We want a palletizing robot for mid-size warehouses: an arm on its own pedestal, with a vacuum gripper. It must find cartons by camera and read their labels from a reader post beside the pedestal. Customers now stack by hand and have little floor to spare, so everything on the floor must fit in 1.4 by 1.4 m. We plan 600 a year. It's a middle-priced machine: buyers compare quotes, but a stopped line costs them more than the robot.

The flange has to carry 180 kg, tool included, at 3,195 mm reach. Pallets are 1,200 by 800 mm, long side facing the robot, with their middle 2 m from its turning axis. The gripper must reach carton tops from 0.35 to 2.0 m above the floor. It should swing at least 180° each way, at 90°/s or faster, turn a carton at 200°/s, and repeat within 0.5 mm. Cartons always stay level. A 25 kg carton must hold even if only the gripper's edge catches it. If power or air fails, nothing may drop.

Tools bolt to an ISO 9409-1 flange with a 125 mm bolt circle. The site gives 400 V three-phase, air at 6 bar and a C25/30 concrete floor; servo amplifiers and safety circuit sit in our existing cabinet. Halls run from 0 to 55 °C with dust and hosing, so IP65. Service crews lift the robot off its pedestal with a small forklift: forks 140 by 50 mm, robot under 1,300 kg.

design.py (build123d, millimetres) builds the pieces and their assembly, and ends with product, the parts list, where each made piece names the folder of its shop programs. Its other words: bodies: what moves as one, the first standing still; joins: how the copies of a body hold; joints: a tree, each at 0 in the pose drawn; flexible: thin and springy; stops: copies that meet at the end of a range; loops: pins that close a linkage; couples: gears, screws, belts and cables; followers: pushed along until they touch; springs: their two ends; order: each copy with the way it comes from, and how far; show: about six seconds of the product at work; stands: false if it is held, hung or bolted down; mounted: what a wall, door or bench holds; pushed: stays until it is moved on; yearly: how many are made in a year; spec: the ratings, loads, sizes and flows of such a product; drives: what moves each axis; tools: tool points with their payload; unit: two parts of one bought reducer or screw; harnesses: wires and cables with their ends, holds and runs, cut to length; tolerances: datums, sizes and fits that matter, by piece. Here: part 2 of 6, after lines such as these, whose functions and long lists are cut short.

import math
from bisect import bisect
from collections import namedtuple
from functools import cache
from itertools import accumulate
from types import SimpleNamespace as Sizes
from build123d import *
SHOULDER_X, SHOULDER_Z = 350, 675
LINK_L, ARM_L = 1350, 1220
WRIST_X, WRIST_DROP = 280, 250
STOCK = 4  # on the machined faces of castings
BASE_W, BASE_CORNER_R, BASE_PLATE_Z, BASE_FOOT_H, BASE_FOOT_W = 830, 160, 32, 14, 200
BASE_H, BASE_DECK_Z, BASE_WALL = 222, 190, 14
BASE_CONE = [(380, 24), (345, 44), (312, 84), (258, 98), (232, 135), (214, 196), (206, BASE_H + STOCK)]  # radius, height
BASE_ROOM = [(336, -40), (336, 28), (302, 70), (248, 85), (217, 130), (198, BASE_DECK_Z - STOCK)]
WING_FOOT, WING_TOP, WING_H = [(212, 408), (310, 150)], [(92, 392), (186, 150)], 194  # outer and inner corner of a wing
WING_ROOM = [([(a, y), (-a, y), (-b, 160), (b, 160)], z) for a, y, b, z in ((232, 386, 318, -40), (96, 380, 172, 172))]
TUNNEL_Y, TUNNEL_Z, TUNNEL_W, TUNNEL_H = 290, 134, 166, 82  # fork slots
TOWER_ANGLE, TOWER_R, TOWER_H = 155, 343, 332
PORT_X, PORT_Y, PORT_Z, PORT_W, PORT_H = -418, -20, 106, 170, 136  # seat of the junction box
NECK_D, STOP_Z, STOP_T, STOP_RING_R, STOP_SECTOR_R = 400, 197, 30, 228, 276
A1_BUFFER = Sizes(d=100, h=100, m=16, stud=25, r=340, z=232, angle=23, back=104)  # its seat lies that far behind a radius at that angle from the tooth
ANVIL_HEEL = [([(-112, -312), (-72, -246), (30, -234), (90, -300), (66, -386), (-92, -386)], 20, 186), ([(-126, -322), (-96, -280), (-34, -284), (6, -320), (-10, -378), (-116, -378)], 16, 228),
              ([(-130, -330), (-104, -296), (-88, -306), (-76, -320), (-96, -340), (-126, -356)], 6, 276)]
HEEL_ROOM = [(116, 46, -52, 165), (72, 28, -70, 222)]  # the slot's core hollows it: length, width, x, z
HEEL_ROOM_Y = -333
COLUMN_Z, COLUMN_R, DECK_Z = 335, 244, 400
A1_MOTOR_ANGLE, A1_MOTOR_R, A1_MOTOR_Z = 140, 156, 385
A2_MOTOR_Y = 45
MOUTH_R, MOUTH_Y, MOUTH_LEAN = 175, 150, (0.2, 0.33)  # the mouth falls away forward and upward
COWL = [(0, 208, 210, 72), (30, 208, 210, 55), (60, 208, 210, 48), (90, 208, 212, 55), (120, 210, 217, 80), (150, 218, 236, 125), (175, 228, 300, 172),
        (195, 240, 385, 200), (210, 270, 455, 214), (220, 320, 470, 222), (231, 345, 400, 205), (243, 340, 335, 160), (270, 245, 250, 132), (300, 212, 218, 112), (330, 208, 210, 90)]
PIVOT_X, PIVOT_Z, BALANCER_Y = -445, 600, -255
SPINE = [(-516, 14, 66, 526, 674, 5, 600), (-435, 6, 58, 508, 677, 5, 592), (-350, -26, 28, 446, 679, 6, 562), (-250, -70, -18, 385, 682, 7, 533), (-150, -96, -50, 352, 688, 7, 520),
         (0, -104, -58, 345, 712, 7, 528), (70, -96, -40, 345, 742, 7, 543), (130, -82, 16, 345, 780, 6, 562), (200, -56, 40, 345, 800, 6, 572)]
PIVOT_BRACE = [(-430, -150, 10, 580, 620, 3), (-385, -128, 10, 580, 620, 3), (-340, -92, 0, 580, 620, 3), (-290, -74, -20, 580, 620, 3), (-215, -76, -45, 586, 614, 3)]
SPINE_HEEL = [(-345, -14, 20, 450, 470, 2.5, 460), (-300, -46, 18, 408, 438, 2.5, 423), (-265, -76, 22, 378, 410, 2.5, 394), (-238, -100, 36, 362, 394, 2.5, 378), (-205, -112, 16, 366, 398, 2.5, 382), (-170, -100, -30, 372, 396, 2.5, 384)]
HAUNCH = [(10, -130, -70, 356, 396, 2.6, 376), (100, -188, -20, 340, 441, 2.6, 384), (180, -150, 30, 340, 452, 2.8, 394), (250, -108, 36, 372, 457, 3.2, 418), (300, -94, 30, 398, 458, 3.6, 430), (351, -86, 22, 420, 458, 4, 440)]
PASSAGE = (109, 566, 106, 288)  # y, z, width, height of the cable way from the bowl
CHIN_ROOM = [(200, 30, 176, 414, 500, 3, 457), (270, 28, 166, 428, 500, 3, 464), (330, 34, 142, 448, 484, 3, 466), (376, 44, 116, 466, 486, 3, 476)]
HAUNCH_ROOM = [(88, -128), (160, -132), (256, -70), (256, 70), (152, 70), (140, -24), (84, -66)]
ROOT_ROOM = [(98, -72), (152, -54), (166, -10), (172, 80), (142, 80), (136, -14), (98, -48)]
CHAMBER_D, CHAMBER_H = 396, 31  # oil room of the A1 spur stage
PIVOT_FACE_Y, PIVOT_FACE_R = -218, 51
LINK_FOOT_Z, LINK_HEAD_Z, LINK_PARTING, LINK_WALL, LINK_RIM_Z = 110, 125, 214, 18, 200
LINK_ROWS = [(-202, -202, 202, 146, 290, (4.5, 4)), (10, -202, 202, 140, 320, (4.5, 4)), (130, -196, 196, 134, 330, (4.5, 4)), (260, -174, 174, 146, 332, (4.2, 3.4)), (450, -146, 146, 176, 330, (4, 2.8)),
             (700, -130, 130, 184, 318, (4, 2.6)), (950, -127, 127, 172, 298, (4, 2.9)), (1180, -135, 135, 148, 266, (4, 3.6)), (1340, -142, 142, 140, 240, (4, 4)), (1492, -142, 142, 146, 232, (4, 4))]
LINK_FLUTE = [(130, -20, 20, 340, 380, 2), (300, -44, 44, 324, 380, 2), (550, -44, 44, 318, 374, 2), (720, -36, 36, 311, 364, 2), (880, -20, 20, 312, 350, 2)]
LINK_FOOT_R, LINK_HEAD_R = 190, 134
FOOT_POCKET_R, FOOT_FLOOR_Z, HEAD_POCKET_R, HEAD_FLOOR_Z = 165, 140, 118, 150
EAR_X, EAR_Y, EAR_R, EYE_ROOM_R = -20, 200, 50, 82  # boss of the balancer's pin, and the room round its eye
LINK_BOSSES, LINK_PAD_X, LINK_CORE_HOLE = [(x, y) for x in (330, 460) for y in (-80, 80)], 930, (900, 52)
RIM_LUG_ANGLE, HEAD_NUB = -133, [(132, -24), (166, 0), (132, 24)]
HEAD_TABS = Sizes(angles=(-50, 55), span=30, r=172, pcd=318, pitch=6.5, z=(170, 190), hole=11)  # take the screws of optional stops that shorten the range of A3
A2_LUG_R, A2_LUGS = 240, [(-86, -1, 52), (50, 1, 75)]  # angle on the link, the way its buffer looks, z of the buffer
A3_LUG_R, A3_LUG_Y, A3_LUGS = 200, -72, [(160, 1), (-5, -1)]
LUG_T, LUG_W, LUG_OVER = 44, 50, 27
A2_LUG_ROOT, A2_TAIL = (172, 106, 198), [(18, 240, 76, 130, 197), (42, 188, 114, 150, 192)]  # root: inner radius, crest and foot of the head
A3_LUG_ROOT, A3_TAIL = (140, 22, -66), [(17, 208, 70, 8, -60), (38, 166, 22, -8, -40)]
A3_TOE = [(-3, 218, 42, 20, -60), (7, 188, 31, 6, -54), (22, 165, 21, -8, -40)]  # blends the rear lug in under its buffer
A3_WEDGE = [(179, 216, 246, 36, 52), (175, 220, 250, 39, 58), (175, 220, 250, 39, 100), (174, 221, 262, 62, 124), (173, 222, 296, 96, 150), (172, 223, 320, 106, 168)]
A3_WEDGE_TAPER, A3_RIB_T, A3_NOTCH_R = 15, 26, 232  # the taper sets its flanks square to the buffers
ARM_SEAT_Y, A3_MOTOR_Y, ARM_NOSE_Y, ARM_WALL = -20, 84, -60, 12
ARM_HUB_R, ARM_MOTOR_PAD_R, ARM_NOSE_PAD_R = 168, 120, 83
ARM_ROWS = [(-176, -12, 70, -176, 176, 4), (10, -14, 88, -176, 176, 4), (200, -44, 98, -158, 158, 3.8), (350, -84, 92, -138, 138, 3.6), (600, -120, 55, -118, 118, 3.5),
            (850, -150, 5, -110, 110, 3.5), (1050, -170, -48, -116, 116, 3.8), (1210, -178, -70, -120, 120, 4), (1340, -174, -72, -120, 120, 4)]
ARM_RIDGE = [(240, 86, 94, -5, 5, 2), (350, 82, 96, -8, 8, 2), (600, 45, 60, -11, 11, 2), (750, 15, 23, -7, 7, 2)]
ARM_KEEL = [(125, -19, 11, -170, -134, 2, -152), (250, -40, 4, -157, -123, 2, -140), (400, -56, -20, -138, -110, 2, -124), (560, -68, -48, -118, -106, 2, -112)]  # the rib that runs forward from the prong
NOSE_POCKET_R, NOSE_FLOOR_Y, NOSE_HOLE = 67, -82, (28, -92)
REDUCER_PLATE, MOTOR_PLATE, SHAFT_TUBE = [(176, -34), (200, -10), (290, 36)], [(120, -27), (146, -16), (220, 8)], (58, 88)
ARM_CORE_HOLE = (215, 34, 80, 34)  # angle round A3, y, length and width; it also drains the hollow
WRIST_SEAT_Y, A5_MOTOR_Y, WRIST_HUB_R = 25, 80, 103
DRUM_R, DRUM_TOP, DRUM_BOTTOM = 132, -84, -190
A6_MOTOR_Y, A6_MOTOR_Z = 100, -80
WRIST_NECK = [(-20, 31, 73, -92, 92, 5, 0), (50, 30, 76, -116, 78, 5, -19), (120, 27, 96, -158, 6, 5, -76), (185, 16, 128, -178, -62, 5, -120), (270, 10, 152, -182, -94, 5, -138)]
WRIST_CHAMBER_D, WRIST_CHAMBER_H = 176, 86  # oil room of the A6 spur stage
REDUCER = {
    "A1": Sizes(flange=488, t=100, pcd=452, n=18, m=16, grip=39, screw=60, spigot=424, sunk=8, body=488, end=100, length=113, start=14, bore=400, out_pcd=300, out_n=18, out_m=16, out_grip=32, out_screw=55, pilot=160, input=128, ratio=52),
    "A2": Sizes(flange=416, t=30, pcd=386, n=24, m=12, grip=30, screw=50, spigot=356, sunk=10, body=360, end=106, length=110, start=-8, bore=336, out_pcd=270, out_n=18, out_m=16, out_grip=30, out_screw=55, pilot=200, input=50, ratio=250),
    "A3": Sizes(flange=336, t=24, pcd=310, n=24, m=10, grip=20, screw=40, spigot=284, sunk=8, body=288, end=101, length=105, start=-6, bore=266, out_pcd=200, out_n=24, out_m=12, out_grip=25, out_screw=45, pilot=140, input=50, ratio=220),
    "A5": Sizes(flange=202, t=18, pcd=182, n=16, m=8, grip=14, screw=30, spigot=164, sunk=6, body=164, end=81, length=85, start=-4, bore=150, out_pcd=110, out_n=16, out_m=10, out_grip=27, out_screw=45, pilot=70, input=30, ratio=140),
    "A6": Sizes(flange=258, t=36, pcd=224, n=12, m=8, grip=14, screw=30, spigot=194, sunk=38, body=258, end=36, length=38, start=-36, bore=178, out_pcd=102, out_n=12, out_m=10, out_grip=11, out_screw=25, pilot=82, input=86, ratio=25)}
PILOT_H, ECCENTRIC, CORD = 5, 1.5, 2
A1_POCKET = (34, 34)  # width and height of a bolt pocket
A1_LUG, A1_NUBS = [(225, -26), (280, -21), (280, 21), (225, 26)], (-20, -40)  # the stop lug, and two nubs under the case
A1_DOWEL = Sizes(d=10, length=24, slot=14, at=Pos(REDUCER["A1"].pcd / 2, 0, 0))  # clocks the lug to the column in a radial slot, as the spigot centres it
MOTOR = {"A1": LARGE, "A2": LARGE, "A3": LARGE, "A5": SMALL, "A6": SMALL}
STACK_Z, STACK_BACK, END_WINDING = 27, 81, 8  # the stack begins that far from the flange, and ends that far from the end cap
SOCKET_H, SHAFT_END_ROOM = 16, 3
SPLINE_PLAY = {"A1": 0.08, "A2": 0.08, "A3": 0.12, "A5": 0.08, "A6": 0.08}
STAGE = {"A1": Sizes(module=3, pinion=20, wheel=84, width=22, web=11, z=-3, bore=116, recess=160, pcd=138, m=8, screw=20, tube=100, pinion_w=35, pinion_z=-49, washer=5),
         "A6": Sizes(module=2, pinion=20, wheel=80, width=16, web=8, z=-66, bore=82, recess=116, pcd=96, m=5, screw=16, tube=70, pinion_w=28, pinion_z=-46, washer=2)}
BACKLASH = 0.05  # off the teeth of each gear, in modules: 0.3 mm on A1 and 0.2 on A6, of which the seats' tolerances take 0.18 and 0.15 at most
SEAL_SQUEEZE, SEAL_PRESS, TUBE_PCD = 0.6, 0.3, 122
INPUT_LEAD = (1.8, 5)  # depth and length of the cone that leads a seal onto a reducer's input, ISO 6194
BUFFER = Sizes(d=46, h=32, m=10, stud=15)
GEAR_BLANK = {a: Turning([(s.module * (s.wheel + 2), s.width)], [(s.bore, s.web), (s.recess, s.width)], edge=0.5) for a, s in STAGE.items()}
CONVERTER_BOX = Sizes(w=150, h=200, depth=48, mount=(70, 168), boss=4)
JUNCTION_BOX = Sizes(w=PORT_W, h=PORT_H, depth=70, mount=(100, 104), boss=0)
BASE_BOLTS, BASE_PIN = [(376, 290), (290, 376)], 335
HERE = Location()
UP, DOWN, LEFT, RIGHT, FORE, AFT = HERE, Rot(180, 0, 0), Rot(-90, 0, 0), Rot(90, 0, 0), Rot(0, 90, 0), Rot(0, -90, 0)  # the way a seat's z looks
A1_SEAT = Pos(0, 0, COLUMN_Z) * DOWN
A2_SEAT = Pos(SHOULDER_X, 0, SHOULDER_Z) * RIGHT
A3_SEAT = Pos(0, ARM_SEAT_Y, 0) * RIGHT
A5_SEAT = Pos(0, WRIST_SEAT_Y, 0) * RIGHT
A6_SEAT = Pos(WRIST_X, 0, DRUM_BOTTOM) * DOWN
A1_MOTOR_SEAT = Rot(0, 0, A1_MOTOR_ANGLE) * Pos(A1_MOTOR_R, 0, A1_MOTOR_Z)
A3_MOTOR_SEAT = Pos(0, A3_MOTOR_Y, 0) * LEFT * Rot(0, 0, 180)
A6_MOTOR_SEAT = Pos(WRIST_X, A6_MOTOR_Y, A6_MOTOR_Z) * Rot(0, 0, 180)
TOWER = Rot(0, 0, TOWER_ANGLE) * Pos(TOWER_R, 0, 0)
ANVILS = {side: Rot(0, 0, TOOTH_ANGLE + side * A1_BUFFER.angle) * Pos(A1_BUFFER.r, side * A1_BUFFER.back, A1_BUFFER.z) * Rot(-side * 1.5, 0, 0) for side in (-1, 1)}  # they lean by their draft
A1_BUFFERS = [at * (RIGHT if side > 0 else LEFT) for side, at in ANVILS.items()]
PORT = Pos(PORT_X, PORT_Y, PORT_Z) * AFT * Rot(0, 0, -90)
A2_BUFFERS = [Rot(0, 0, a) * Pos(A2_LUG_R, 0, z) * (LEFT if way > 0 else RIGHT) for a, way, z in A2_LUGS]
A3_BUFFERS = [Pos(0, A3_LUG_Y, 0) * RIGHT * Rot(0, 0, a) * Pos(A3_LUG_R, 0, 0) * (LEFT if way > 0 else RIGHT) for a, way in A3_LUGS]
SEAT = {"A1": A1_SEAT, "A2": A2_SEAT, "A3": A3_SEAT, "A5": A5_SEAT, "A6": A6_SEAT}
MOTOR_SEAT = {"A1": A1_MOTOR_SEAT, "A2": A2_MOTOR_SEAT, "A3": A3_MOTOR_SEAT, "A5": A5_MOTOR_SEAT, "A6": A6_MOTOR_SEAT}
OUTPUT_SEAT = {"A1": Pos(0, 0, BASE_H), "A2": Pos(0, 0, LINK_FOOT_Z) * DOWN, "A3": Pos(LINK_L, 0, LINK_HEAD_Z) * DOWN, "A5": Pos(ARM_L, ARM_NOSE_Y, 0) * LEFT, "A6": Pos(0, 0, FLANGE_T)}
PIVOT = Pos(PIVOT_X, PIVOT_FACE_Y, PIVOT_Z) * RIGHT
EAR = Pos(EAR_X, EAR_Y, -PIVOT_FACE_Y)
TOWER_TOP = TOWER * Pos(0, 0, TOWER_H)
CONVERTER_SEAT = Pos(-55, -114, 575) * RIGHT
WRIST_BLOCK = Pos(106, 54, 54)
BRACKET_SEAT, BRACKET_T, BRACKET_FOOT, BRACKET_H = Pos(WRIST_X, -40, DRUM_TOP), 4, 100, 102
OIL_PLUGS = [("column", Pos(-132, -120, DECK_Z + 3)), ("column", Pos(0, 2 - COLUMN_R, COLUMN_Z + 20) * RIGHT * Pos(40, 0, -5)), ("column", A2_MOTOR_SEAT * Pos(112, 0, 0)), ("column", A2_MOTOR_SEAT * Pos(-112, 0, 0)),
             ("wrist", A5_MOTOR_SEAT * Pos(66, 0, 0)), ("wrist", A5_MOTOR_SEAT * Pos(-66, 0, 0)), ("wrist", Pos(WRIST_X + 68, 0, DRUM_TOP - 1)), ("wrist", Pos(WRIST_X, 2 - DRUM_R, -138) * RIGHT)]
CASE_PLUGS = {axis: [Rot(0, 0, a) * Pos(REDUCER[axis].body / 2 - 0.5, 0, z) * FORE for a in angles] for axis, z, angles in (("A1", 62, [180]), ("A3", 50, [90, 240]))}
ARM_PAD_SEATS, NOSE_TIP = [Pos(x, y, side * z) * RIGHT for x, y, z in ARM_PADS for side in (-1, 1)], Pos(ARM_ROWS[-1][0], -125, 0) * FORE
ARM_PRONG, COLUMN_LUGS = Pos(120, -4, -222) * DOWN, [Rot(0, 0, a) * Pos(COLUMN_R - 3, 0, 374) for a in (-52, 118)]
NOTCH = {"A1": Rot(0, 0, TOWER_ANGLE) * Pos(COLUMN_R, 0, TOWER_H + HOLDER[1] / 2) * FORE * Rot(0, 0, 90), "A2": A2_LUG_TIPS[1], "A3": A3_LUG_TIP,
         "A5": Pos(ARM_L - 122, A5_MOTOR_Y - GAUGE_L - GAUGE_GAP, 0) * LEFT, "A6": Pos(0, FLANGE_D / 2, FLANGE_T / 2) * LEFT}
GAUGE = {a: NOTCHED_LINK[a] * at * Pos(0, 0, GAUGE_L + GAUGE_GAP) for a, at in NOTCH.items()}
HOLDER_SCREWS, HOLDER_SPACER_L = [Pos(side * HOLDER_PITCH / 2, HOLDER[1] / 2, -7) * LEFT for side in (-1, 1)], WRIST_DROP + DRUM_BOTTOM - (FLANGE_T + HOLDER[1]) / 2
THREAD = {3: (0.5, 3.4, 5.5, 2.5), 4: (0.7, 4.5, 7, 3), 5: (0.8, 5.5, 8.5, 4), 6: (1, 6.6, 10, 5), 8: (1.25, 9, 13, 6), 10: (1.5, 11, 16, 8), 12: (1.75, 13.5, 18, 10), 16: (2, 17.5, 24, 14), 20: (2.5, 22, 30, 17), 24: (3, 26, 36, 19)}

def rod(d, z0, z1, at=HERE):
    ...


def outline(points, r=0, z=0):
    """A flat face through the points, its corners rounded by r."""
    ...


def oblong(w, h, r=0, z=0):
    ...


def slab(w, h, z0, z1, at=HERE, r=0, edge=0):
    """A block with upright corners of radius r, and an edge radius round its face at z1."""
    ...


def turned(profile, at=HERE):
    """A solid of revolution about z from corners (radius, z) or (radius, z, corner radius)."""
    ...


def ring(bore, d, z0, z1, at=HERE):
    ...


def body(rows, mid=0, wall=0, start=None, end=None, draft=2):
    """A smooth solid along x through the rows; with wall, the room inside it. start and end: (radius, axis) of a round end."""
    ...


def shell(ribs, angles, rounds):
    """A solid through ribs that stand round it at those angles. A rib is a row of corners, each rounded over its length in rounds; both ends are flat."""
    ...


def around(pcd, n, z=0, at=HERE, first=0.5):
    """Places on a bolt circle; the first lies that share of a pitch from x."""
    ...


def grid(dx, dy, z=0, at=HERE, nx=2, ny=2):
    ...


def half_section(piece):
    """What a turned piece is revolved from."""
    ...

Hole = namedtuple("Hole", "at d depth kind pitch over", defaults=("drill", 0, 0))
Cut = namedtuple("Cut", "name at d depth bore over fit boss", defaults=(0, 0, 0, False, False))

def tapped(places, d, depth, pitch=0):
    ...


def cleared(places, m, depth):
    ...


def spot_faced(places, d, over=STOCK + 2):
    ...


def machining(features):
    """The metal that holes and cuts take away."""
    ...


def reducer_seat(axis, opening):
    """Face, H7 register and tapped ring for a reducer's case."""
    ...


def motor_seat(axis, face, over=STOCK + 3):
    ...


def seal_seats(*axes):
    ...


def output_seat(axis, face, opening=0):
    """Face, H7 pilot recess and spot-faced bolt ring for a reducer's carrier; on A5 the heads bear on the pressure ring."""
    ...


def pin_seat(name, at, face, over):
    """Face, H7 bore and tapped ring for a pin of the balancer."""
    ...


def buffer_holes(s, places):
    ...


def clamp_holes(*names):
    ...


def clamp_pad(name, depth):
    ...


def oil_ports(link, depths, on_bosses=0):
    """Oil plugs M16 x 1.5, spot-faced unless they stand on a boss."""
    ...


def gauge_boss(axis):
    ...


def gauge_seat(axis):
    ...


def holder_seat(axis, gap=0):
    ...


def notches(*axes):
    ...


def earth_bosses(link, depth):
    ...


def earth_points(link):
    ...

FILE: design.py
# ======== The five castings: skin, cores, machining
# Tooling holes by which the castings are screwed to the machine's plate
BASE_TOOLING = cleared(grid(796, 310, BASE_PLATE_Z), 8, BASE_PLATE_Z)
TAIL_FLAT, SPINE_FLATS = Pos(-500, 40, 632), [Pos(at) * RIGHT for at in ((-200, -82, 450), (-200, -82, 640), (-290, -48, 480), (-290, -48, 640))]  # cast in, so that the drill starts square
COLUMN_TOOLING = [*cleared([Pos(335, -30, 460), TAIL_FLAT, *SPINE_FLATS], 8, 85), *cleared([Pos(PIVOT_X, -180, 654)], 8, 110)]
LINK_TOOLING = [Hole(Pos(x, y, z) * way, 6.8, 45) for x, y, top in (*((*xy, 337) for xy in LINK_BOSSES[:2]), (1060, -80, 284), (1060, 80, 284)) for z, way in ((top, UP), (150, DOWN))]
ARM_TOOLING = cleared([Pos(x, y, z) * RIGHT for x, y, z in ((122, -22, -175), (-40, 0, 172), (1128, -172, 85), (1128, -172, -85))], 8, 106)
WRIST_TOOLING = cleared([Pos(WRIST_X + x, y, DRUM_TOP) for x, y in ((103, -60), (-103, -60), (103, 60))], 8, DRUM_TOP - DRUM_BOTTOM + STOCK)


@cache
def base_skin():
    def wings(corners, z):
        (x0, y0), (x1, y1) = corners
        return outline([(x0, y0), (-x0, y0), (-x1, y1), (-x1 / 3, 0), (-x1, -y1), (-x0, -y0), (x0, -y0), (x1, -y1), (x1 / 3, 0), (x1, y1)], 30, z).outer_wire()

    def drafted(w, h, r, z0, z1, lean):
        return Solid.make_loft([oblong(w, h, r, z0).outer_wire(), oblong(w - 2 * lean, h - 2 * lean, r - lean, z1).outer_wire()], ruled=True)

    def anvil(side):
        plans = [([(-r, 0), (r, 0), (r, side * outer), (-r, side * inner)], z) for r, outer, inner, z in ((58, 42, 124, 20 - A1_BUFFER.z), (52, 36, 116, -38), (50, 26, 50, A1_BUFFER.d / 2))]
        return Solid.make_loft([outline(plan, 6, z).outer_wire() for plan, z in plans], ruled=True).moved(ANVILS[side])
    wing = Solid.make_loft([wings(WING_FOOT, 20), wings(WING_TOP, WING_H)], ruled=True)
    sole = drafted(BASE_W, BASE_W, BASE_CORNER_R, BASE_FOOT_H, -STOCK, 2)
    with BuildPart() as skin:
        add(drafted(BASE_W, BASE_W, BASE_CORNER_R, BASE_FOOT_H, BASE_PLATE_Z, 1))
        fillet(skin.edges().group_by(Axis.Z)[-1], 4)
        add([sole & drafted(2 * BASE_FOOT_W, 2 * BASE_FOOT_W, 180, BASE_FOOT_H, -STOCK, 2).moved(at) for at in grid(BASE_W, BASE_W)])
        add(turned([(0, BASE_CONE[0][1]), BASE_CONE[0], *((r, z, 30) for r, z in BASE_CONE[1:-1]), BASE_CONE[-1], (0, BASE_CONE[-1][1])], Rot(0, 0, 90)))
        add(wing.fillet(14, wing.edges().group_by(Axis.Z)[-1]))
        add(Solid.make_loft([oblong(140, 120, 28, 20).moved(Pos(-5, 0, 0)).outer_wire(), oblong(96, 88, 28, TOWER_H + STOCK).outer_wire()], ruled=True).moved(TOWER))
        add([anvil(side) for side in ANVILS])
        add(Solid.make_loft([outline(*level).outer_wire() for level in ANVIL_HEEL]))
        for length, width, x, y in ((240, PORT_W + 24, 114, 0), (230, 50, 129, PORT_W / 2 + 10)):  # the cable way, and its web to the tower
            add(drafted(length, width, 10, BASE_FOOT_H, PORT_Z + PORT_H / 2 + 2, 3.5).moved(Pos(PORT_X + x, PORT_Y + y, 0)))
    return skin.part


@cache
def base_cores():
    """The room under the cone with the cable way and the tower's hollow, and the two fork slots."""
    slots = [Pos(0, y, TUNNEL_Z) * FORE for y in (TUNNEL_Y, -TUNNEL_Y)]
    room = turned([(0, BASE_ROOM[0][1]), BASE_ROOM[0], *((r, z, 12) for r, z in BASE_ROOM[1:]), (74, BASE_ROOM[-1][1]), (74, BASE_H + STOCK), (70, BASE_H + 40), (0, BASE_H + 40)], Rot(0, 0, 90))
    room = room.fuse(*(Solid.make_loft([outline(under, 16, z).outer_wire() for under, z in WING_ROOM], ruled=True).moved(c) for c in CORNERS[::2]))
    room = room.cut(*(slab(TUNNEL_H + 2 * BASE_WALL + 30, TUNNEL_W + 2 * BASE_WALL, -400, 400, at * Pos(-15, 0, 0), 28) for at in slots))
    room = room.fuse(slab(140, 84, -260, 30, PORT, 10).fuse(slab(164, 84, -260, -34, PORT * Pos(-12, 0, 0), 10))).cut(clamp_pad("base", 12), *earth_bosses("base", 26)).fuse(slab(PORT_W + 40, PORT_H + 12, 0, 34, PORT * Pos(0, 3, 0)))
    room = room.fuse(Solid.make_loft([oblong(w, h, 16, z).moved(TOWER * Pos(x, 0, 0)).outer_wire() for x, w, h, z in ((-8, 104, 90, -40), (0, 58, 50, 296))], ruled=True))
    left, right = (slab(TUNNEL_H, TUNNEL_W, -290, 290, at, 14) for at in slots)
    heel = Solid.make_loft([oblong(w, h, 12, z).moved(Pos(x, HEEL_ROOM_Y, 0)).outer_wire() for w, h, x, z in HEEL_ROOM], ruled=True)
    return [room, left, right.fuse(heel.fillet(8, heel.edges().group_by(Axis.Z)[-1]))]


CORNERS = [Rot(0, 0, a) for a in (0, 90, 180, 270)]
BOLT_SEAT_Z = BASE_PLATE_Z - 2
BASE_BOLT_SEATS = [c * Pos(x, y, BOLT_SEAT_Z) for c in CORNERS for x, y in BASE_BOLTS]
BASE_PINS = [c * Pos(BASE_PIN, BASE_PIN, 0) for c in CORNERS[1::2]]
BASE_WORK = [*(Cut("foot", at * DOWN, 296, over=STOCK + 1) for at in grid(BASE_W - BASE_FOOT_W, BASE_W - BASE_FOOT_W)), *output_seat("A1", 420, 140), *spot_faced(BASE_BOLT_SEATS, 48),
             *(Hole(at, 26, BOLT_SEAT_Z + 0.5, "flat") for at in BASE_BOLT_SEATS), *(Hole(at * DOWN, 20, BASE_PLATE_Z + 1, "ream") for at in BASE_PINS),
             Cut("tower", TOWER_TOP, 120, over=STOCK + 1), *holder_seat("A1"), Cut("neck for the stop ring", Pos(0, 0, STOP_Z), NECK_D + 42, 0, NECK_D, BASE_H + STOCK + 1 - STOP_Z, boss=True),
             *tapped(grid(*JUNCTION_BOX.mount, at=PORT), 6, 13), *clamp_holes("base"), *earth_points("base"), *buffer_holes(A1_BUFFER, A1_BUFFERS)]


def make_base():
    with BuildPart() as base:
        add(base_skin())
        add(base_cores(), mode=Mode.SUBTRACT)
        add(machining(BASE_TOOLING + BASE_WORK), mode=Mode.SUBTRACT)
    return base.part


def mouth_point(angle, r, lift):
    """A point at radius r round A2, lifted off the plane of the cowl's mouth."""
    dx, dz = r * math.cos(math.radians(angle)), r * math.sin(math.radians(angle))
    return SHOULDER_X + dx, MOUTH_Y - MOUTH_LEAN[0] * dx - MOUTH_LEAN[1] * dz + lift, SHOULDER_Z + dz


def shoulder_point(angle, r, y):
    x, _, z = mouth_point(angle, r, 0)
    return x, y, z


def cowl():
    """From the reducer's seat out to the crease, over the band and the lip, and down into the bowl round the motor."""
    ribs = [[shoulder_point(angle, root_r, 3), shoulder_point(angle, crease_r, crease_y), mouth_point(angle, MOUTH_R + 20, 2), mouth_point(angle, MOUTH_R, 0),
             shoulder_point(angle, MOUTH_R - 6, A2_MOTOR_Y + STOCK + 2), shoulder_point(angle, MOUTH_R - 40, A2_MOTOR_Y + STOCK)] for angle, root_r, crease_r, crease_y in COWL]
    return shell(ribs, [row[0] for row in COWL], (16, 26, 9, 14))


@cache
def column_skin():
    drum = turned([(0, COLUMN_Z - STOCK), (COLUMN_R, COLUMN_Z - STOCK), (COLUMN_R, DECK_Z - 18, 20), (COLUMN_R - 50, DECK_Z, 60), (0, DECK_Z)], Rot(0, 0, A1_MOTOR_ANGLE))
    lug_way = Solid.revolve(outline([(200, 44), (278, 44), (278, 130), (200, 130)], 8).moved(RIGHT), 100, Axis.Z).moved(A2_SEAT * Rot(0, 0, 100))  # its floor is the rear anvil of A2
    with BuildPart() as skin:
        add(drum)
        add(cowl())
        add(rod(REDUCER["A2"].flange - 8, STOCK, -8, A2_SEAT))
        add(body(SPINE, start=(74, "y"), draft=0).cut(rod(REDUCER["A2"].flange + 14, -1.5, 200, A2_SEAT)).cut(lug_way))
        add(slab(182, 182, -30, STOCK, A1_MOTOR_SEAT, 19))
        add(turned([(0, -296), (60, -296, 12), (62, -188, 60), (PIVOT_FACE_R, STOCK), (0, STOCK)], PIVOT))
        add([body(PIVOT_BRACE, PIVOT_Z, draft=0), body(SPINE_HEEL, draft=0)])
        add(body(HAUNCH, draft=0))  # its end is the front anvil of A2
        add([slab(60, 30, -18, 2, at, 13) for at in COLUMN_LUGS])
        add([gauge_boss("A2"), slab(50, 24, -17, 0, GAUGE["A2"] * Pos(-25, 0, 0))])
        for name, depth in (("tail", 50), ("spine", 47), ("keel", 84), ("deck", 30)):
            add(clamp_pad(name, depth))
        add([rod(28, -12, 0, OIL_PLUGS[0][1]), *earth_bosses("column", 20)])
        add([rod(24, -36, 0, at) for at in grid(*CONVERTER_BOX.mount, at=CONVERTER_SEAT)])
        add([rod(16, 0, 24, TAIL_FLAT), *(rod(16, 0, 10, at) for at in SPINE_FLATS)], mode=Mode.SUBTRACT)
    return skin.part


@cache
def column_cores():
    """The oil room with its openings, the motor's well, the cable way from the bowl, and the hollow of the pivot boss."""
    (y, z, w, h), floor = PASSAGE, -REDUCER["A2"].sunk - 0.5
    chamber = turned([(0, 30), (CHAMBER_D / 2, 30), (CHAMBER_D / 2, -CHAMBER_H, 4), (53, -CHAMBER_H), (53, COLUMN_Z - DECK_Z - 8), (0, COLUMN_Z - DECK_Z - 14)], A1_SEAT)
    passage = slab(h, w, -40, 225, Pos(0, y, z) * Rot(5, 0, 0) * FORE, 48)
    for pocket in (body(CHIN_ROOM, draft=0), Solid.extrude(outline(HAUNCH_ROOM, 14, 399), (0, 0, 31)), Solid.extrude(outline(ROOT_ROOM, 10, 420), (0, 0, 136)), slab(44, 76, 680, 748, Pos(154, 86, 0), 18, 10), rod(46, -50, 150, Pos(0, 164, 428) * FORE)):
        passage = passage.fuse(pocket)
    return [chamber, rod(248, STOCK - 1, 22, A1_MOTOR_SEAT), passage, rod(42, -278, 52, PIVOT), turned([(0, 40), (172, 40), (172, floor), (29, floor), (29, -90), (0, -90)], A2_SEAT)]


COLUMN_WORK = [*reducer_seat("A1", 380), *reducer_seat("A2", 336), *motor_seat("A1", 216), *(Cut("A1 motor face, corner", at, 60, over=STOCK + 1) for at in around(186, 4, at=A1_MOTOR_SEAT)),
               Cut("opening for the A1 pinion", A1_MOTOR_SEAT * Pos(0, 0, -4), 80, A1_MOTOR_Z - COLUMN_Z - CHAMBER_H), *motor_seat("A2", 252), *seal_seats("A1", "A2"), *pin_seat("pivot", PIVOT, 110, 28),
               *oil_ports("column", (40, 50, 36, 36), 1), *clamp_holes("tail", "spine", "keel", "deck"), *tapped(grid(*CONVERTER_BOX.mount, at=CONVERTER_SEAT), 6, 13),
               *earth_points("column"), *gauge_seat("A2"), *notches("A1"), Hole(A1_SEAT * A1_DOWEL.at, A1_DOWEL.d, A1_DOWEL.length / 2, "ream")]


def make_column():
    with BuildPart() as column:
        add(column_skin())
        add(column_cores(), mode=Mode.SUBTRACT)
        add(machining(COLUMN_TOOLING + COLUMN_WORK), mode=Mode.SUBTRACT)
    return column.part


def lug_rib(at, inner, outer, tip, crest, foot):
    return outline([(inner, tip), (outer, tip), (outer, crest), (inner + 14, foot), (inner, foot)], 6).moved(at * RIGHT)


def lug(r, tip, root, tail, way):
    """A stop lug round z, its buffer's seat at radius r on x and looking that way round: a straight head, and the tail that blends it into the hub."""
    inner, *head = root
    ribs = [lug_rib(Rot(0, 0, -way * angle) * Pos(0, -way * LUG_T, 0), inner, *row) for angle, *row in [(0, r + LUG_W / 2, tip, *head), *tail]]
    return Solid.extrude(ribs[0], (0, way * LUG_T, 0)).fuse(Solid.make_loft([rib.outer_wire() for rib in ribs]))


def a3_wedge():
    halves = [([(-inner, wide - A3_WEDGE_TAPER), (-back, wide), (-back, A3_RIB_T / 2), (-end, A3_RIB_T / 2)], z) for inner, back, end, wide, z in A3_WEDGE]
    wires = [outline([*half, *((x, -y) for x, y in half[::-1])], 7, z).outer_wire() for half, z in halves]
    return Solid.make_loft(wires[:3], ruled=True).fuse(Solid.make_loft(wires[2:])).moved(Pos(LINK_L, 0, 0))


def ear_boss():
    """The boss of the balancer's pin, which runs down the hub's wall into its floor."""
    return turned([(0, -100), (30, -100), (EAR_R, -74, 30), (EAR_R, STOCK, 3), (0, STOCK)], EAR * Rot(0, 0, 96))

@cache
def link_skin():
    step = outline([(-300, LINK_RIM_Z), (-50, LINK_RIM_Z), (30, 400), (-300, 400)], 40, -300)  # the hood ends above the open half of the hub
    reducer_room = turned([(0, 0), (A2_LUG_R - LUG_W / 2, 0), (A2_LUG_R - LUG_W / 2, 82, 20), (LINK_FOOT_R - 6, LINK_FOOT_Z + 2), (0, LINK_FOOT_Z + 2)], Rot(0, 0, 180))
    tab = outline([(r, HEAD_TABS.z[k]) for r, k in ((LINK_HEAD_R - 8, 0), (HEAD_TABS.r, 0), (HEAD_TABS.r, 1), (LINK_HEAD_R - 8, 1))], 3).moved(RIGHT)
    with BuildPart() as skin:
        add(body(LINK_ROWS, LINK_PARTING, start=(202, "z"), end=(142, "z")))
        add(Solid.extrude(step, (0, 0, 600)).moved(RIGHT), mode=Mode.SUBTRACT)
        add(body([(*row, (row[3] + row[4]) / 2) for row in LINK_FLUTE], draft=0), mode=Mode.SUBTRACT)
        for x, r, z in ((0, LINK_FOOT_R, LINK_FOOT_Z), (LINK_L, LINK_HEAD_R, LINK_HEAD_Z)):
            add(turned([(0, z - STOCK), (r - 4, z - STOCK, 8), (r, LINK_RIM_Z - 4), (0, LINK_RIM_Z - 4)], Pos(x, 0, 0)))
        add(turned([(0, -8), (EYE_ROOM_R, -8, 10), (EYE_ROOM_R + 6, 132), (0, 132)], EAR * Rot(0, 0, 120)), mode=Mode.SUBTRACT)
        add(ear_boss())
        add(turned([(0, 150), (6, 150), (20, 186, 10), (19, LINK_RIM_Z + 6, 5), (0, LINK_RIM_Z + 6)], Rot(0, 0, RIM_LUG_ANGLE) * Pos(LINK_FOOT_R + 4, 0, 0)))
        for angle, way, z in A2_LUGS:
            add(lug(A2_LUG_R, z - LUG_OVER, A2_LUG_ROOT, A2_TAIL, way).cut(reducer_room).moved(Rot(0, 0, angle)))
        add(a3_wedge())
        add([Solid.revolve(tab, HEAD_TABS.span, Axis.Z).moved(Pos(LINK_L, 0, 0) * Rot(0, 0, a - HEAD_TABS.span / 2)) for a in HEAD_TABS.angles])
        add(Solid.make_loft([outline([(x - back, y) for x, y in HEAD_NUB], 5, z).outer_wire() for back, z in ((26, 160), (0, 196), (0, LINK_PARTING), (8, 224))], ruled=True).moved(Pos(LINK_L, 0, 0)))
        add([turned([(0, 314), (17, 314), (14, 337, 3), (0, 337)], Pos(x, y, 0)) for x, y in LINK_BOSSES])
        add(Solid.make_loft([oblong(66, 150, 10, 284).outer_wire(), oblong(56, 140, 6, 304).outer_wire()], ruled=True).moved(Pos(LINK_PAD_X, 0, 0)))
    return skin.part


@cache
def link_cores():
    """The hollow, held by the two pockets and the core hole, and the bore of the ear."""
    hollow = body([(100, *LINK_ROWS[2][1:]), *LINK_ROWS[3:-2]], 238, LINK_WALL, draft=0)
    foot = turned([(0, FOOT_FLOOR_Z + STOCK), (FOOT_POCKET_R - 2, FOOT_FLOOR_Z + STOCK, 8), (FOOT_POCKET_R + 2, 350), (0, 350)], Rot(0, 0, 180))
    head = turned([(0, HEAD_FLOOR_Z + STOCK), (HEAD_POCKET_R, HEAD_FLOOR_Z + STOCK, 7), (HEAD_POCKET_R + 4, 300), (0, 300)], Pos(LINK_L, 0, 0))
    throat = slab(250, 170, 300, 186, Pos(LINK_L - 135, 0, 0), 80, 8)
    core = hollow.fuse(foot).fuse(head.fuse(throat)).fuse(rod(LINK_CORE_HOLE[1], 140, 230, Pos(LINK_CORE_HOLE[0], 0, 0)))
    return [core.cut(clamp_pad("foot", 96), clamp_pad("head", 32), ear_boss(), *earth_bosses("link arm", 8)), rod(42, -72, 132, EAR)]


LINK_WORK = [*output_seat("A2", 2 * LINK_FOOT_R - 4), *output_seat("A3", 2 * LINK_HEAD_R - 4), *pin_seat("ear", EAR, 2 * EAR_R + 4, STOCK + 1), *notches("A2", "A3"), *earth_points("link arm"),
             *buffer_holes(BUFFER, A2_BUFFERS), *clamp_holes("foot", "head"), *tapped([Pos(x, y, 337) for x, y in LINK_BOSSES], 8, 12),
             *(Hole(Pos(LINK_L, 0, 0) * Rot(0, 0, a + HEAD_TABS.pitch * (k - 1.5)) * Pos(HEAD_TABS.pcd / 2, 0, HEAD_TABS.z[0]) * DOWN, HEAD_TABS.hole, 21) for a in HEAD_TABS.angles for k in range(4))]


def make_link_arm():
    with BuildPart() as link:
        add(link_skin())
        add(link_cores(), mode=Mode.SUBTRACT)
        add(machining(LINK_TOOLING + LINK_WORK), mode=Mode.SUBTRACT)
    return link.part


@cache
def arm_skin():
    with BuildPart() as skin:
        add(body(ARM_ROWS, start=(176, "y"), end=(120, "y")))
        add([body(ARM_RIDGE), body(ARM_KEEL)])
        add(turned([(0, STOCK), (ARM_HUB_R, STOCK), (ARM_HUB_R, -46), (0, -46)], A3_SEAT * Rot(0, 0, 20)))
        for angle, way in A3_LUGS:
            add(lug(A3_LUG_R, LUG_OVER - A3_LUG_Y, A3_LUG_ROOT, A3_TAIL, way).moved(RIGHT * Rot(0, 0, angle)))
        add(Solid.make_loft([lug_rib(RIGHT * Rot(0, 0, A3_LUGS[0][0] + angle), A3_LUG_ROOT[0], *row).outer_wire() for angle, *row in A3_TOE]))
        add(rod(REDUCER["A3"].flange + 10, STOCK - 1, 90, A3_SEAT * Rot(0, 0, 200)), mode=Mode.SUBTRACT)
        add(rod(2 * ARM_MOTOR_PAD_R, STOCK, -30, A3_MOTOR_SEAT))
        add(rod(2 * ARM_NOSE_PAD_R, STOCK, -30, OUTPUT_SEAT["A5"] * Rot(0, 0, 90)))
        add(slab(44, 34, -110, 0, ARM_PRONG, 12, 3))
        add([slab(70, 60, 100, z, Pos(x, y, 0), 8, 3) for x, y, z in ((400, 10, 152), (-40, 36, 186))])  # pads for an extra load
        add([slab(42, 34, -18, 0, at, 6, 2) for at in ARM_PAD_SEATS])
        add(turned([(0, -14), (30, -14), (9, 24, 5), (0, 24)], NOSE_TIP))
        add([gauge_boss("A3"), turned([(0, -80), (17, -80), (11, 0, 3), (0, 0)], NOTCH["A5"]), *earth_bosses("arm", 20)])
        add([clamp_pad(name, depth) for name, depth in (("elbow", 48), ("middle", 20), ("nose", 20), ("A3", 18))])
    return skin.part


@cache
def arm_cores():
    """The hollow, held by the core hole and the pocket at the nose, and the bore for the A3 shaft. The hollow is empty and drains; the tube shuts the drive off from it."""
    hollow = body([(-140, -4, 72, -80, 80, 3), (-60, -10, 82, -150, 150, 3.6), *ARM_ROWS[1:-2], (1190, -177, -76, -119, 119, 4)], wall=ARM_WALL, draft=0)
    plates = [turned([(0, run[0][1]), *run, (run[-1][0], 60), (0, 60)], at) for run, at in ((REDUCER_PLATE, A3_SEAT * Rot(0, 0, 160)), (MOTOR_PLATE, A3_MOTOR_SEAT))]
    angle, y, length, width = ARM_CORE_HOLE
    hollow = hollow.cut(plates[0]).cut(plates[1]).cut(rod(SHAFT_TUBE[1], 0, -110, A3_SEAT)).cut(*(clamp_pad(name, 30) for name in ("middle", "nose")), *earth_bosses("arm", 28))
    hollow = hollow.fuse(slab(width, length, 100, 215, Pos(0, y, 0) * RIGHT * Rot(0, 0, angle) * FORE, 14))
    # The pads, the post of the A5 notch and the tip of the nose are cored out from behind
    hollow = hollow.fuse(*(slab(24, 16, -36, -ARM_WALL, at, 6) for at in ARM_PAD_SEATS), turned([(0, -110), (9, -110), (5, -12, 4), (0, -12)], NOTCH["A5"]))
    tip = turned([(0, -26), (18, -26), (18, -14), (4, 11, 3), (0, 11)], NOSE_TIP)
    pocket = turned([(0, STOCK), (NOSE_POCKET_R, STOCK, 3), (NOSE_POCKET_R + 2, 140), (0, 140)], Pos(ARM_L, NOSE_FLOOR_Y, 0) * RIGHT * Rot(0, 0, 20))
    gallery = turned([(80, 94, 8), (102, 94, 8), (102, 156, 8), (80, 156, 8)], Pos(ARM_L, 0, 0) * RIGHT * Rot(0, 0, 180)).fuse(rod(NOSE_HOLE[0], 130, 200, Pos(ARM_L, 0, NOSE_HOLE[1]) * RIGHT))
    return [hollow.fuse(pocket).fuse(gallery.fuse(tip)), rod(SHAFT_TUBE[0], 50, -150, A3_SEAT)]


ARM_WORK = [*reducer_seat("A3", 0), *motor_seat("A3", 248, 14), *seal_seats("A3"), *output_seat("A5", 172), *buffer_holes(BUFFER, A3_BUFFERS), *clamp_holes("elbow", "middle", "nose", "A3"),
            *gauge_seat("A3"), *notches("A5"), *earth_points("arm")]


def make_arm():
    with BuildPart() as arm:
        add(arm_skin())
        add(arm_cores(), mode=Mode.SUBTRACT)
        add(machining(ARM_TOOLING + ARM_WORK), mode=Mode.SUBTRACT)
    return arm.part


@cache
def wrist_skin():
    lobe = [(DRUM_R * math.cos(math.radians(25)), DRUM_R * math.sin(math.radians(25))), (70, A6_MOTOR_Y + 62)]  # from the drum to the corner beside the A6 motor
    with BuildPart() as skin:
        with BuildSketch(Plane((WRIST_X, 0, DRUM_BOTTOM - STOCK))) as plan:
            with BuildLine():
                sides = Polyline(*lobe, *((-x, y) for x, y in lobe[::-1]))
                ThreePointArc(sides @ 1, (0, -DRUM_R), sides @ 0)
            make_face()
            fillet(plan.vertices().group_by(Axis.Y)[-1], 36)
        extrude(amount=DRUM_TOP - DRUM_BOTTOM + STOCK)
        fillet(skin.edges().group_by(Axis.Z)[-1], 6)
        add(body(WRIST_NECK, draft=0))
        add(turned([(0, STOCK), (WRIST_HUB_R, STOCK), (WRIST_HUB_R, WRIST_SEAT_Y - A5_MOTOR_Y - STOCK, 16), (0, WRIST_SEAT_Y - A5_MOTOR_Y - STOCK)], A5_SEAT * Rot(0, 0, 180)))
        add(slab(108, 108, -8, STOCK, A6_MOTOR_SEAT, 10))
        add([clamp_pad("neck", 18), slab(30, 26, -56, 0, WRIST_BLOCK, 5, 3)])
        add([gauge_boss("A5"), slab(40, 24, -50, 0, GAUGE["A5"] * Pos(20, 0, 0))])
    return skin.part


@cache
def wrist_cores():
    """The oil room with the openings for cable tube and pinion, and the bore of the A5 input."""
    r, top = WRIST_CHAMBER_D / 2, -WRIST_CHAMBER_H
    chamber = turned([(0, 30), (r, 30), (r, top, 3), (37, top), (37, top - 45), (0, top - 45)], A6_SEAT).fuse(rod(52, -50, 25, A6_MOTOR_SEAT))
    return [chamber.fuse(body([*WRIST_NECK[2:], (340, 30, 154, -180, -94, 5, -137)], wall=21, draft=0)), turned([(0, 30), (76, 30), (76, -15, 3), (32, -15, 3), (32, -2), (18, -2), (18, -85), (0, -85)], A5_SEAT)]


BRACKET_SCREWS = grid(50, 0, at=BRACKET_SEAT * Pos(0, -56, 0), ny=1)
WRIST_WORK = [*reducer_seat("A5", 0), *reducer_seat("A6", 160)[1:], Cut("A6 reducer face", A6_SEAT, 364, 0, 160, STOCK + 1), *motor_seat("A5", 200, 10), *motor_seat("A6", 148, 10), *seal_seats("A5", "A6"),
              *oil_ports("wrist", (50, 50, 21, 44)), *clamp_holes("neck"), *tapped(BRACKET_SCREWS, 6, 14), *gauge_seat("A5"), *holder_seat("A6", HOLDER_SPACER_L)]


def make_wrist_body():
    with BuildPart() as wrist:
        add(wrist_skin())
        add(wrist_cores(), mode=Mode.SUBTRACT)
        add(machining(WRIST_TOOLING + WRIST_WORK), mode=Mode.SUBTRACT)
    return wrist.part


# ======== Reducers and motors, bought complete; their teeth are not drawn
def bands(s):
    """Where, along a reducer, its spur stage, first bearing, two discs, second bearing and seal end."""
    return [round(s.start + (s.end - s.start) * share) for share in (0.14, 0.34, 0.51, 0.68, 0.88, 1)]


def radii(s):
    """Radius of a reducer's carrier plates, of its pin ring and of its crank circle."""
    plate = round(s.bore * 0.44)
    return plate, round(s.bore * 0.47), round((s.input / 2 + plate) / 2)


def o_ring_groove(spigot):
    return ring(spigot, spigot + 5.6, 0, 1.55)


def reducer_case(axis):
    s = REDUCER[axis]
    _, first, _, last, _, _ = bands(s)
    r, pins, hole, head = s.bore / 2, radii(s)[1], THREAD[s.m][1] + 1, THREAD[s.m][2] + 2  # ISO 273 coarse
    neck = [(s.flange / 2, s.t, 2), (s.body / 2, s.t), (s.body / 2, s.end, 2)] if s.end > s.t else [(s.flange / 2, s.t, 3)]
    with BuildPart() as case:
        add(turned([(r, -s.sunk), (s.spigot / 2 - 1, -s.sunk), (s.spigot / 2 - 0.02, 1 - s.sunk), (s.spigot / 2 - 0.02, 0), (s.flange / 2 - 1, 0), (s.flange / 2, 1), *neck, (r, s.end), (r, last), (pins, last), (pins, first), (r, first)]))
        add(o_ring_groove(s.spigot - 0.04), mode=Mode.SUBTRACT)
        if axis == "A1":
            add(Solid.extrude(outline(A1_LUG, 6, s.t - 23), (0, 0, 22)).moved(Rot(0, 0, 180 - TOWER_ANGLE)))
            add([slab(26, 18, s.t - 4, s.t + 7, Rot(0, 0, a) * Pos(s.flange / 2 - 14, 0, 0), 4, 2) for a in A1_NUBS])
            with BuildSketch(A1_DOWEL.at):
                SlotOverall(A1_DOWEL.slot, A1_DOWEL.d + 0.1)
            extrude(amount=A1_DOWEL.length / 2 + 0.5, mode=Mode.SUBTRACT)
            add([slab(60, A1_POCKET[0], s.grip, s.grip + A1_POCKET[1], at * Pos(15, 0, 0), 8) for at in case_bolts(axis)], mode=Mode.SUBTRACT)
        add([turned([(0, -1), (hole / 2, -1), (hole / 2, s.grip), (head / 2, s.grip), (head / 2, s.t + 1), (0, s.t + 1)], at) for at in case_bolts(axis)], mode=Mode.SUBTRACT)
        for at in CASE_PLUGS.get(axis, ()):
            add(turned([(0, pins - s.body / 2 - 1), (8, pins - s.body / 2 - 1), (8, 0), (12, 0), (12, 3), (0, 3)], at), mode=Mode.SUBTRACT)
    return case.part


def case_bolts(axis, z=0, at=HERE):
    return around(REDUCER[axis].pcd, REDUCER[axis].n, z, at)


def reducer_carrier(axis):
    """Two plates joined by three posts, with the three cranks and their spur wheels."""
    s = REDUCER[axis]
    spur, first, _, last, _, _ = bands(s)
    plate, _, cranks = radii(s)
    top, hollow = s.length + PILOT_H, STAGE[axis].tube / 2 + 0.5 if axis in STAGE else 0
    with BuildPart() as carrier:
        add(turned([(hollow, last), (plate, last), (plate, s.length), (s.pilot / 2 - 0.02, s.length), (s.pilot / 2 - 0.02, top - 1), (s.pilot / 2 - 1, top), (hollow, top)]))
        add(ring(s.input + 2, 2 * plate, spur, first))
        add(input_bearing(s))
        add([rod(plate / 4, first, last, at) for at in around(2 * cranks, 6, first=0)])
        add([turned([(0, s.start), (cranks - s.input / 2 - 0.5, s.start), (cranks - s.input / 2 - 0.5, spur - 3), (plate / 10, spur - 3), (plate / 10, spur), (0, spur)], at) for at in around(2 * cranks, 3, first=0)])
        add([rod(s.out_m, 0, -thread_in_carrier(s), at) for at in around(s.out_pcd, s.out_n, s.length)], mode=Mode.SUBTRACT)
        if axis == "A1":
            add([rod(6, 0, -14, at) for at in around(TUBE_PCD, 4, top)], mode=Mode.SUBTRACT)
    return carrier.part


def input_bearing(s, play=0):
    """The ball bearing in which the input runs."""
    spur, first = bands(s)[:2]
    return ring(s.input - 7 - 2 * play, s.input + 4, spur + 3 - play, first - 4 + play)


def thread_in_carrier(s):
    return s.out_screw - s.out_grip + 3


def cycloid_disc(axis):
    s = REDUCER[axis]
    _, first, middle, last, _, _ = bands(s)
    plate, pins, cranks = radii(s)
    with BuildPart() as disc:  # it rides with the carrier here, without its orbit on the cranks
        with BuildSketch():
            with Locations((ECCENTRIC, 0)):
                Circle(pins - ECCENTRIC - 0.3)
            Circle(s.input / 2 + 2, mode=Mode.SUBTRACT)
            with PolarLocations(cranks, 6):
                Circle(plate / 8, mode=Mode.SUBTRACT)
        extrude(amount=(last - first) / 2 - 1)
    return disc.part


def disc_places(axis):
    _, first, _, last, _, _ = bands(REDUCER[axis])
    return [Pos(0, 0, first + 0.5), Pos(0, 0, (first + last) / 2 + 0.5) * Rot(0, 0, 180)]


def bearing_rings(bore, d, width):
    """A rolling bearing: its two rings and the row between them."""
    r0, r1 = bore / 2, d / 2
    a, b, dip = r0 + (r1 - r0) * 0.3, r1 - (r1 - r0) * 0.3, width / 6
    with BuildPart() as bearing:
        add(turned([(r0, 0), (a, 0), (a, dip), (b, dip), (b, 0), (r1, 0), (r1, width), (b, width), (b, width - dip), (a, width - dip), (a, width), (r0, width)]))
    return bearing.part


def main_bearing(axis):
    s = REDUCER[axis]
    return bearing_rings(2 * radii(s)[0] + 0.06, s.bore, bands(s)[1] - bands(s)[0])


def bearing_places(axis):
    return [Pos(0, 0, z) for z in bands(REDUCER[axis])[0:4:3]]


def lip_seal(shaft, d, width, press=SEAL_PRESS):
    """A rotary shaft seal, DIN 3760 A: air side on z = 0."""
    r, h = shaft / 2 - SEAL_SQUEEZE, (d + press - shaft) / 2 + SEAL_SQUEEZE
    shape = [(0.93, 0), (1, 0.1), (1, 0.9), (0.93, 1), (0.74, 1), (0.72, 0.28), (0.3, 0.28), (0.3, 0.95), (0.2, 0.95), (0, 0.72), (0.17, 0.28), (0.18, 0)]
    with BuildPart() as seal:
        add(turned([(r + a * h, b * width) for a, b in shape]))
    return seal.part


def output_seal(axis):
    s = REDUCER[axis]
    return lip_seal(2 * radii(s)[0], s.bore, s.end - bands(s)[4] - 2, press=0)


def spline_section(s, play=0):
    """The corners of six straight-sided splines, with that play on each flank."""
    half, tip = s.tooth / 2 + play, s.shaft / 2 + 0.3
    return [tuple((Rot(0, 0, 60 * k) * Pos(*corner, 0)).position)[:2] for k in range(6) for corner in ((tip, -half), (tip, half), (half * math.sqrt(3), half))]


def splines(s, z0, z1, play=0):
    return Solid.extrude(outline(spline_section(s, play), z=z0), (0, 0, z1 - z0))


def input_pinion(axis):
    """The reducer's own input gear, which stays in it; the motor's splines slide in with grease; z from the motor's flange."""
    s, m = REDUCER[axis], MOTOR[axis]
    wall = (SEAT[axis].position - MOTOR_SEAT[axis].position).length
    end, floor, mouth, root = -wall - bands(s)[1], -m.reach - SHAFT_END_ROOM, m.shaft / 2 + 0.5, m.root / 2 + SPLINE_PLAY[axis]
    with BuildPart() as pinion:
        add(turned([(mouth, -7), (s.input / 2 - INPUT_LEAD[0], -7), (s.input / 2, -7 - INPUT_LEAD[1]), (s.input / 2, end + 4), (s.input / 2 - 2, end), (0, end), (0, floor), (root, floor), (root, -m.shoulder - 3), (mouth, -m.shoulder - 1)]))
        add([splines(m, floor, 0, SPLINE_PLAY[axis]), input_bearing(s, 0.03).moved(Pos(0, 0, -wall) * DOWN)], mode=Mode.SUBTRACT)
    return pinion.part


def input_sleeve(axis):
    """The hollow input of A1 and A6, which carries the centre gear."""
    s, g = REDUCER[axis], STAGE[axis]
    r, rim, flange = g.tube / 2 + 2, g.pcd / 2 + g.m + 1, g.z + g.screw - g.web + 2
    with BuildPart() as sleeve:
        add(turned([(r, g.z - 6), (g.bore / 2 - 0.6, g.z - 6), (g.bore / 2 - 0.02, g.z - 5), (g.bore / 2 - 0.02, g.z), (rim, g.z), (rim, flange), (s.input / 2, flange), (s.input / 2, bands(s)[1]), (r, bands(s)[1])]))
        add([input_bearing(s, 0.03), *(rod(g.m, g.z, flange, at) for at in around(g.pcd, 6))], mode=Mode.SUBTRACT)
    return sleeve.part


def motor_housing(s):
    notch, body_end = s.side - s.pcd / math.sqrt(2) + THREAD[s.m][2] + 5, s.length - 22
    hub, floor = s.bearing / 2 + 5, STACK_Z - END_WINDING - 2  # the front end winding lies round the bearing's hub
    with BuildPart() as housing:
        with BuildSketch():
            RectangleRounded(s.side, s.side, s.m)
        extrude(amount=s.t)
        for z0, z1, under in ((s.t, 30, 0), (30, 32, 2), (32, s.length - 100, 0), (s.length - 100, s.length - 98, 2), (s.length - 98, body_end, 0)):
            with BuildSketch(Plane.XY.offset(z0)) as frame:
                Rectangle(s.side - under, s.side - under)
                with GridLocations(s.side + notch, s.side + notch, 2, 2):
                    RectangleRounded(2 * notch, 2 * notch, s.m * 1.2, mode=Mode.SUBTRACT)
            extrude(amount=z1 - z0)
        add(slab(s.side - 8, s.side - 8, body_end, s.length - 4, r=s.side * 0.4, edge=6))
        add(rod(s.side * 0.45, s.length - 4, s.length))
        for y in s.flutes:
            add([slab(s.length - 146, 22, -2, 1, at * Pos(0, y, 0) * FORE, 6) for at in around(s.side, 4, s.length / 2 - 34, first=0)], mode=Mode.SUBTRACT)
        for socket in s.sockets.values():
            add(ring(socket.d - 5, socket.d, 0, -SOCKET_H - 1, socket_seat(s, socket)))
        add(turned([(0, -s.sunk), (s.spigot / 2 - 0.8, -s.sunk), (s.spigot / 2 - 0.02, 0.8 - s.sunk), (s.spigot / 2 - 0.02, 0), (0, 0)]))
        add([o_ring_groove(s.spigot - 0.04), rod(s.seal[1], -s.sunk, s.seal[2] - s.sunk)], mode=Mode.SUBTRACT)
        add(turned([(0, -9), (s.journal / 2 + 0.5, -9), (s.journal / 2 + 0.5, 4), (s.bearing / 2, 4), (s.bearing / 2, 22), (hub, 22), (hub, floor), (s.bore / 2, floor),
                    (s.bore / 2, s.length - 46), (s.bearing / 2, s.length - 46), (s.bearing / 2, s.length - 9), (0, s.length - 9)]), mode=Mode.SUBTRACT)
        add([rod(THREAD[s.m][1], 0, s.t, at) for at in around(s.pcd, 4)], mode=Mode.SUBTRACT)
    return housing.part


def socket_seat(s, socket):
    return Pos(s.side / 2 + SOCKET_H, socket.y, s.length - socket.back) * FORE


def motor_stator(s):
    """The laminated stack with its end windings."""
    r0, r1, z0, z1 = s.rotor / 2 + 0.8, s.bore / 2, STACK_Z, s.length - STACK_BACK
    front, rear = z0 - END_WINDING, z1 + END_WINDING
    with BuildPart() as stator:
        add(turned([(r0, z0), (r0 + 2, z0), (r0 + 2, front, 4), (r1 - 4, front, 4), (r1 - 4, z0), (r1, z0), (r1, z1), (r1 - 4, z1), (r1 - 4, rear, 4), (r0 + 2, rear, 4), (r0 + 2, z1), (r0, z1)]))
    return stator.part


def motor_rotor(s):
    r, z1 = s.journal / 2, s.length - STACK_BACK
    with BuildPart() as rotor:
        add(turned([(0, -s.reach), (s.shaft / 2 - 1, -s.reach), (s.shaft / 2, 1 - s.reach), (s.shaft / 2, -4), (r, -4), (r, 20), (r + 4, 20), (r + 4, STACK_Z), (s.rotor / 2, STACK_Z), (s.rotor / 2, z1), (r, z1), (r, s.length - 12), (0, s.length - 12)]))
        add(ring(s.root, s.shaft + 2, -s.reach, -s.shoulder).cut(splines(s, -s.reach, 0)), mode=Mode.SUBTRACT)
        add(rod(s.centre[0], 0, -s.centre[1], shaft_end(s)), mode=Mode.SUBTRACT)  # centre hole DIN 332 D
    return rotor.part


def shaft_end(s, z=0):
    return Pos(0, 0, -s.reach - z) * DOWN


def plain_ring(bore, d, z0, z1):
    with BuildPart() as piece:
        with BuildSketch(Plane.XY.offset(z0)):
            Circle(d / 2)
            Circle(bore / 2, mode=Mode.SUBTRACT)
        extrude(amount=z1 - z0)
    return piece.part


def motor_brake(s):
    return plain_ring(s.journal + 1, s.bore - 10, s.length - 72, s.length - 46)


def motor_resolver(s):
    return plain_ring(s.journal + 1, s.bearing, s.length - 28, s.length - 12)


def angled_plug(socket):
    r = socket.grip / 2
    with BuildPart() as plug:
        add(turned([(0, 0), (socket.d / 2, 0), (socket.d / 2, -8), (r + 1, -8), (r + 1, 2), (r, 2), (r, socket.axis + r + 1, 6), (0, socket.axis + r + 1)]))
        add(turned([(0, 0), (r - 2, 0), (r - 2, r + 8), (r, r + 8), (r, r + 26), (r - 1.5, r + 26), (r - 1.5, socket.reach - 14), (r - 0.5, socket.reach - 14), (r - 0.5, socket.reach, 3), (0, socket.reach)], Pos(0, 0, socket.axis) * FORE))
    return plug.part


def bonded_seal(bore, d):
    return plain_ring(bore, d, 0, 1)  # steel ring and rubber lip as one, as tightened


def o_ring(bore, cord):
    with BuildPart() as seal:
        Torus((bore + cord) / 2, cord / 2)
    return seal.part


# ======== Turned, hobbed and cut pieces of the joints
def lathe_piece(piece, work=()):
    with BuildPart() as part:
        revolve(half_section(piece), Axis.Z)
        if work:
            add(machining(work), mode=Mode.SUBTRACT)
    return part.part


def toothed(module, teeth):
    """The outline of an involute spur gear of 20 degrees, with a tooth on x."""
    pitch, pressure = module * teeth / 2, math.radians(20)
    base, root, tip = pitch * math.cos(pressure), pitch - 1.25 * module, pitch + module + 0.3

    def half_angle(r):
        roll = math.acos(min(base / r, 1))
        return (math.pi / 2 - BACKLASH) * module / (2 * pitch) + math.tan(pressure) - pressure - math.tan(roll) + roll
    low, edges = max(base, root), []
    for k in range(teeth):
        def spot(r, side, tooth=k):
            angle = 2 * math.pi * tooth / teeth + side * half_angle(r)
            return Vector(r * math.cos(angle), r * math.sin(angle))
        for side in (-1, 1):
            edges.append(Edge.make_three_point_arc(*(spot(r, side) for r in (low, 0.6 * low + 0.4 * tip, tip))))
            edges += [Edge.make_line(spot(root, side), spot(low, side))] if low > root else []
        edges += [Edge.make_line(spot(tip, -1), spot(tip, 1)), Edge.make_line(spot(root, 1), spot(root, -1, k + 1))]
    return Face(Wire.combine(edges)[0])


GEAR_WORK = {a: cleared(around(g.pcd, 6, g.web), g.m, g.web) for a, g in STAGE.items()}


def centre_gear(axis):
    g = STAGE[axis]
    with BuildPart() as gear:
        revolve(half_section(GEAR_BLANK[axis]), Axis.Z)
        extrude(toothed(g.module, g.wheel), amount=g.width + 1, both=True, mode=Mode.INTERSECT)
        add(machining(GEAR_WORK[axis]), mode=Mode.SUBTRACT)
    return gear.part
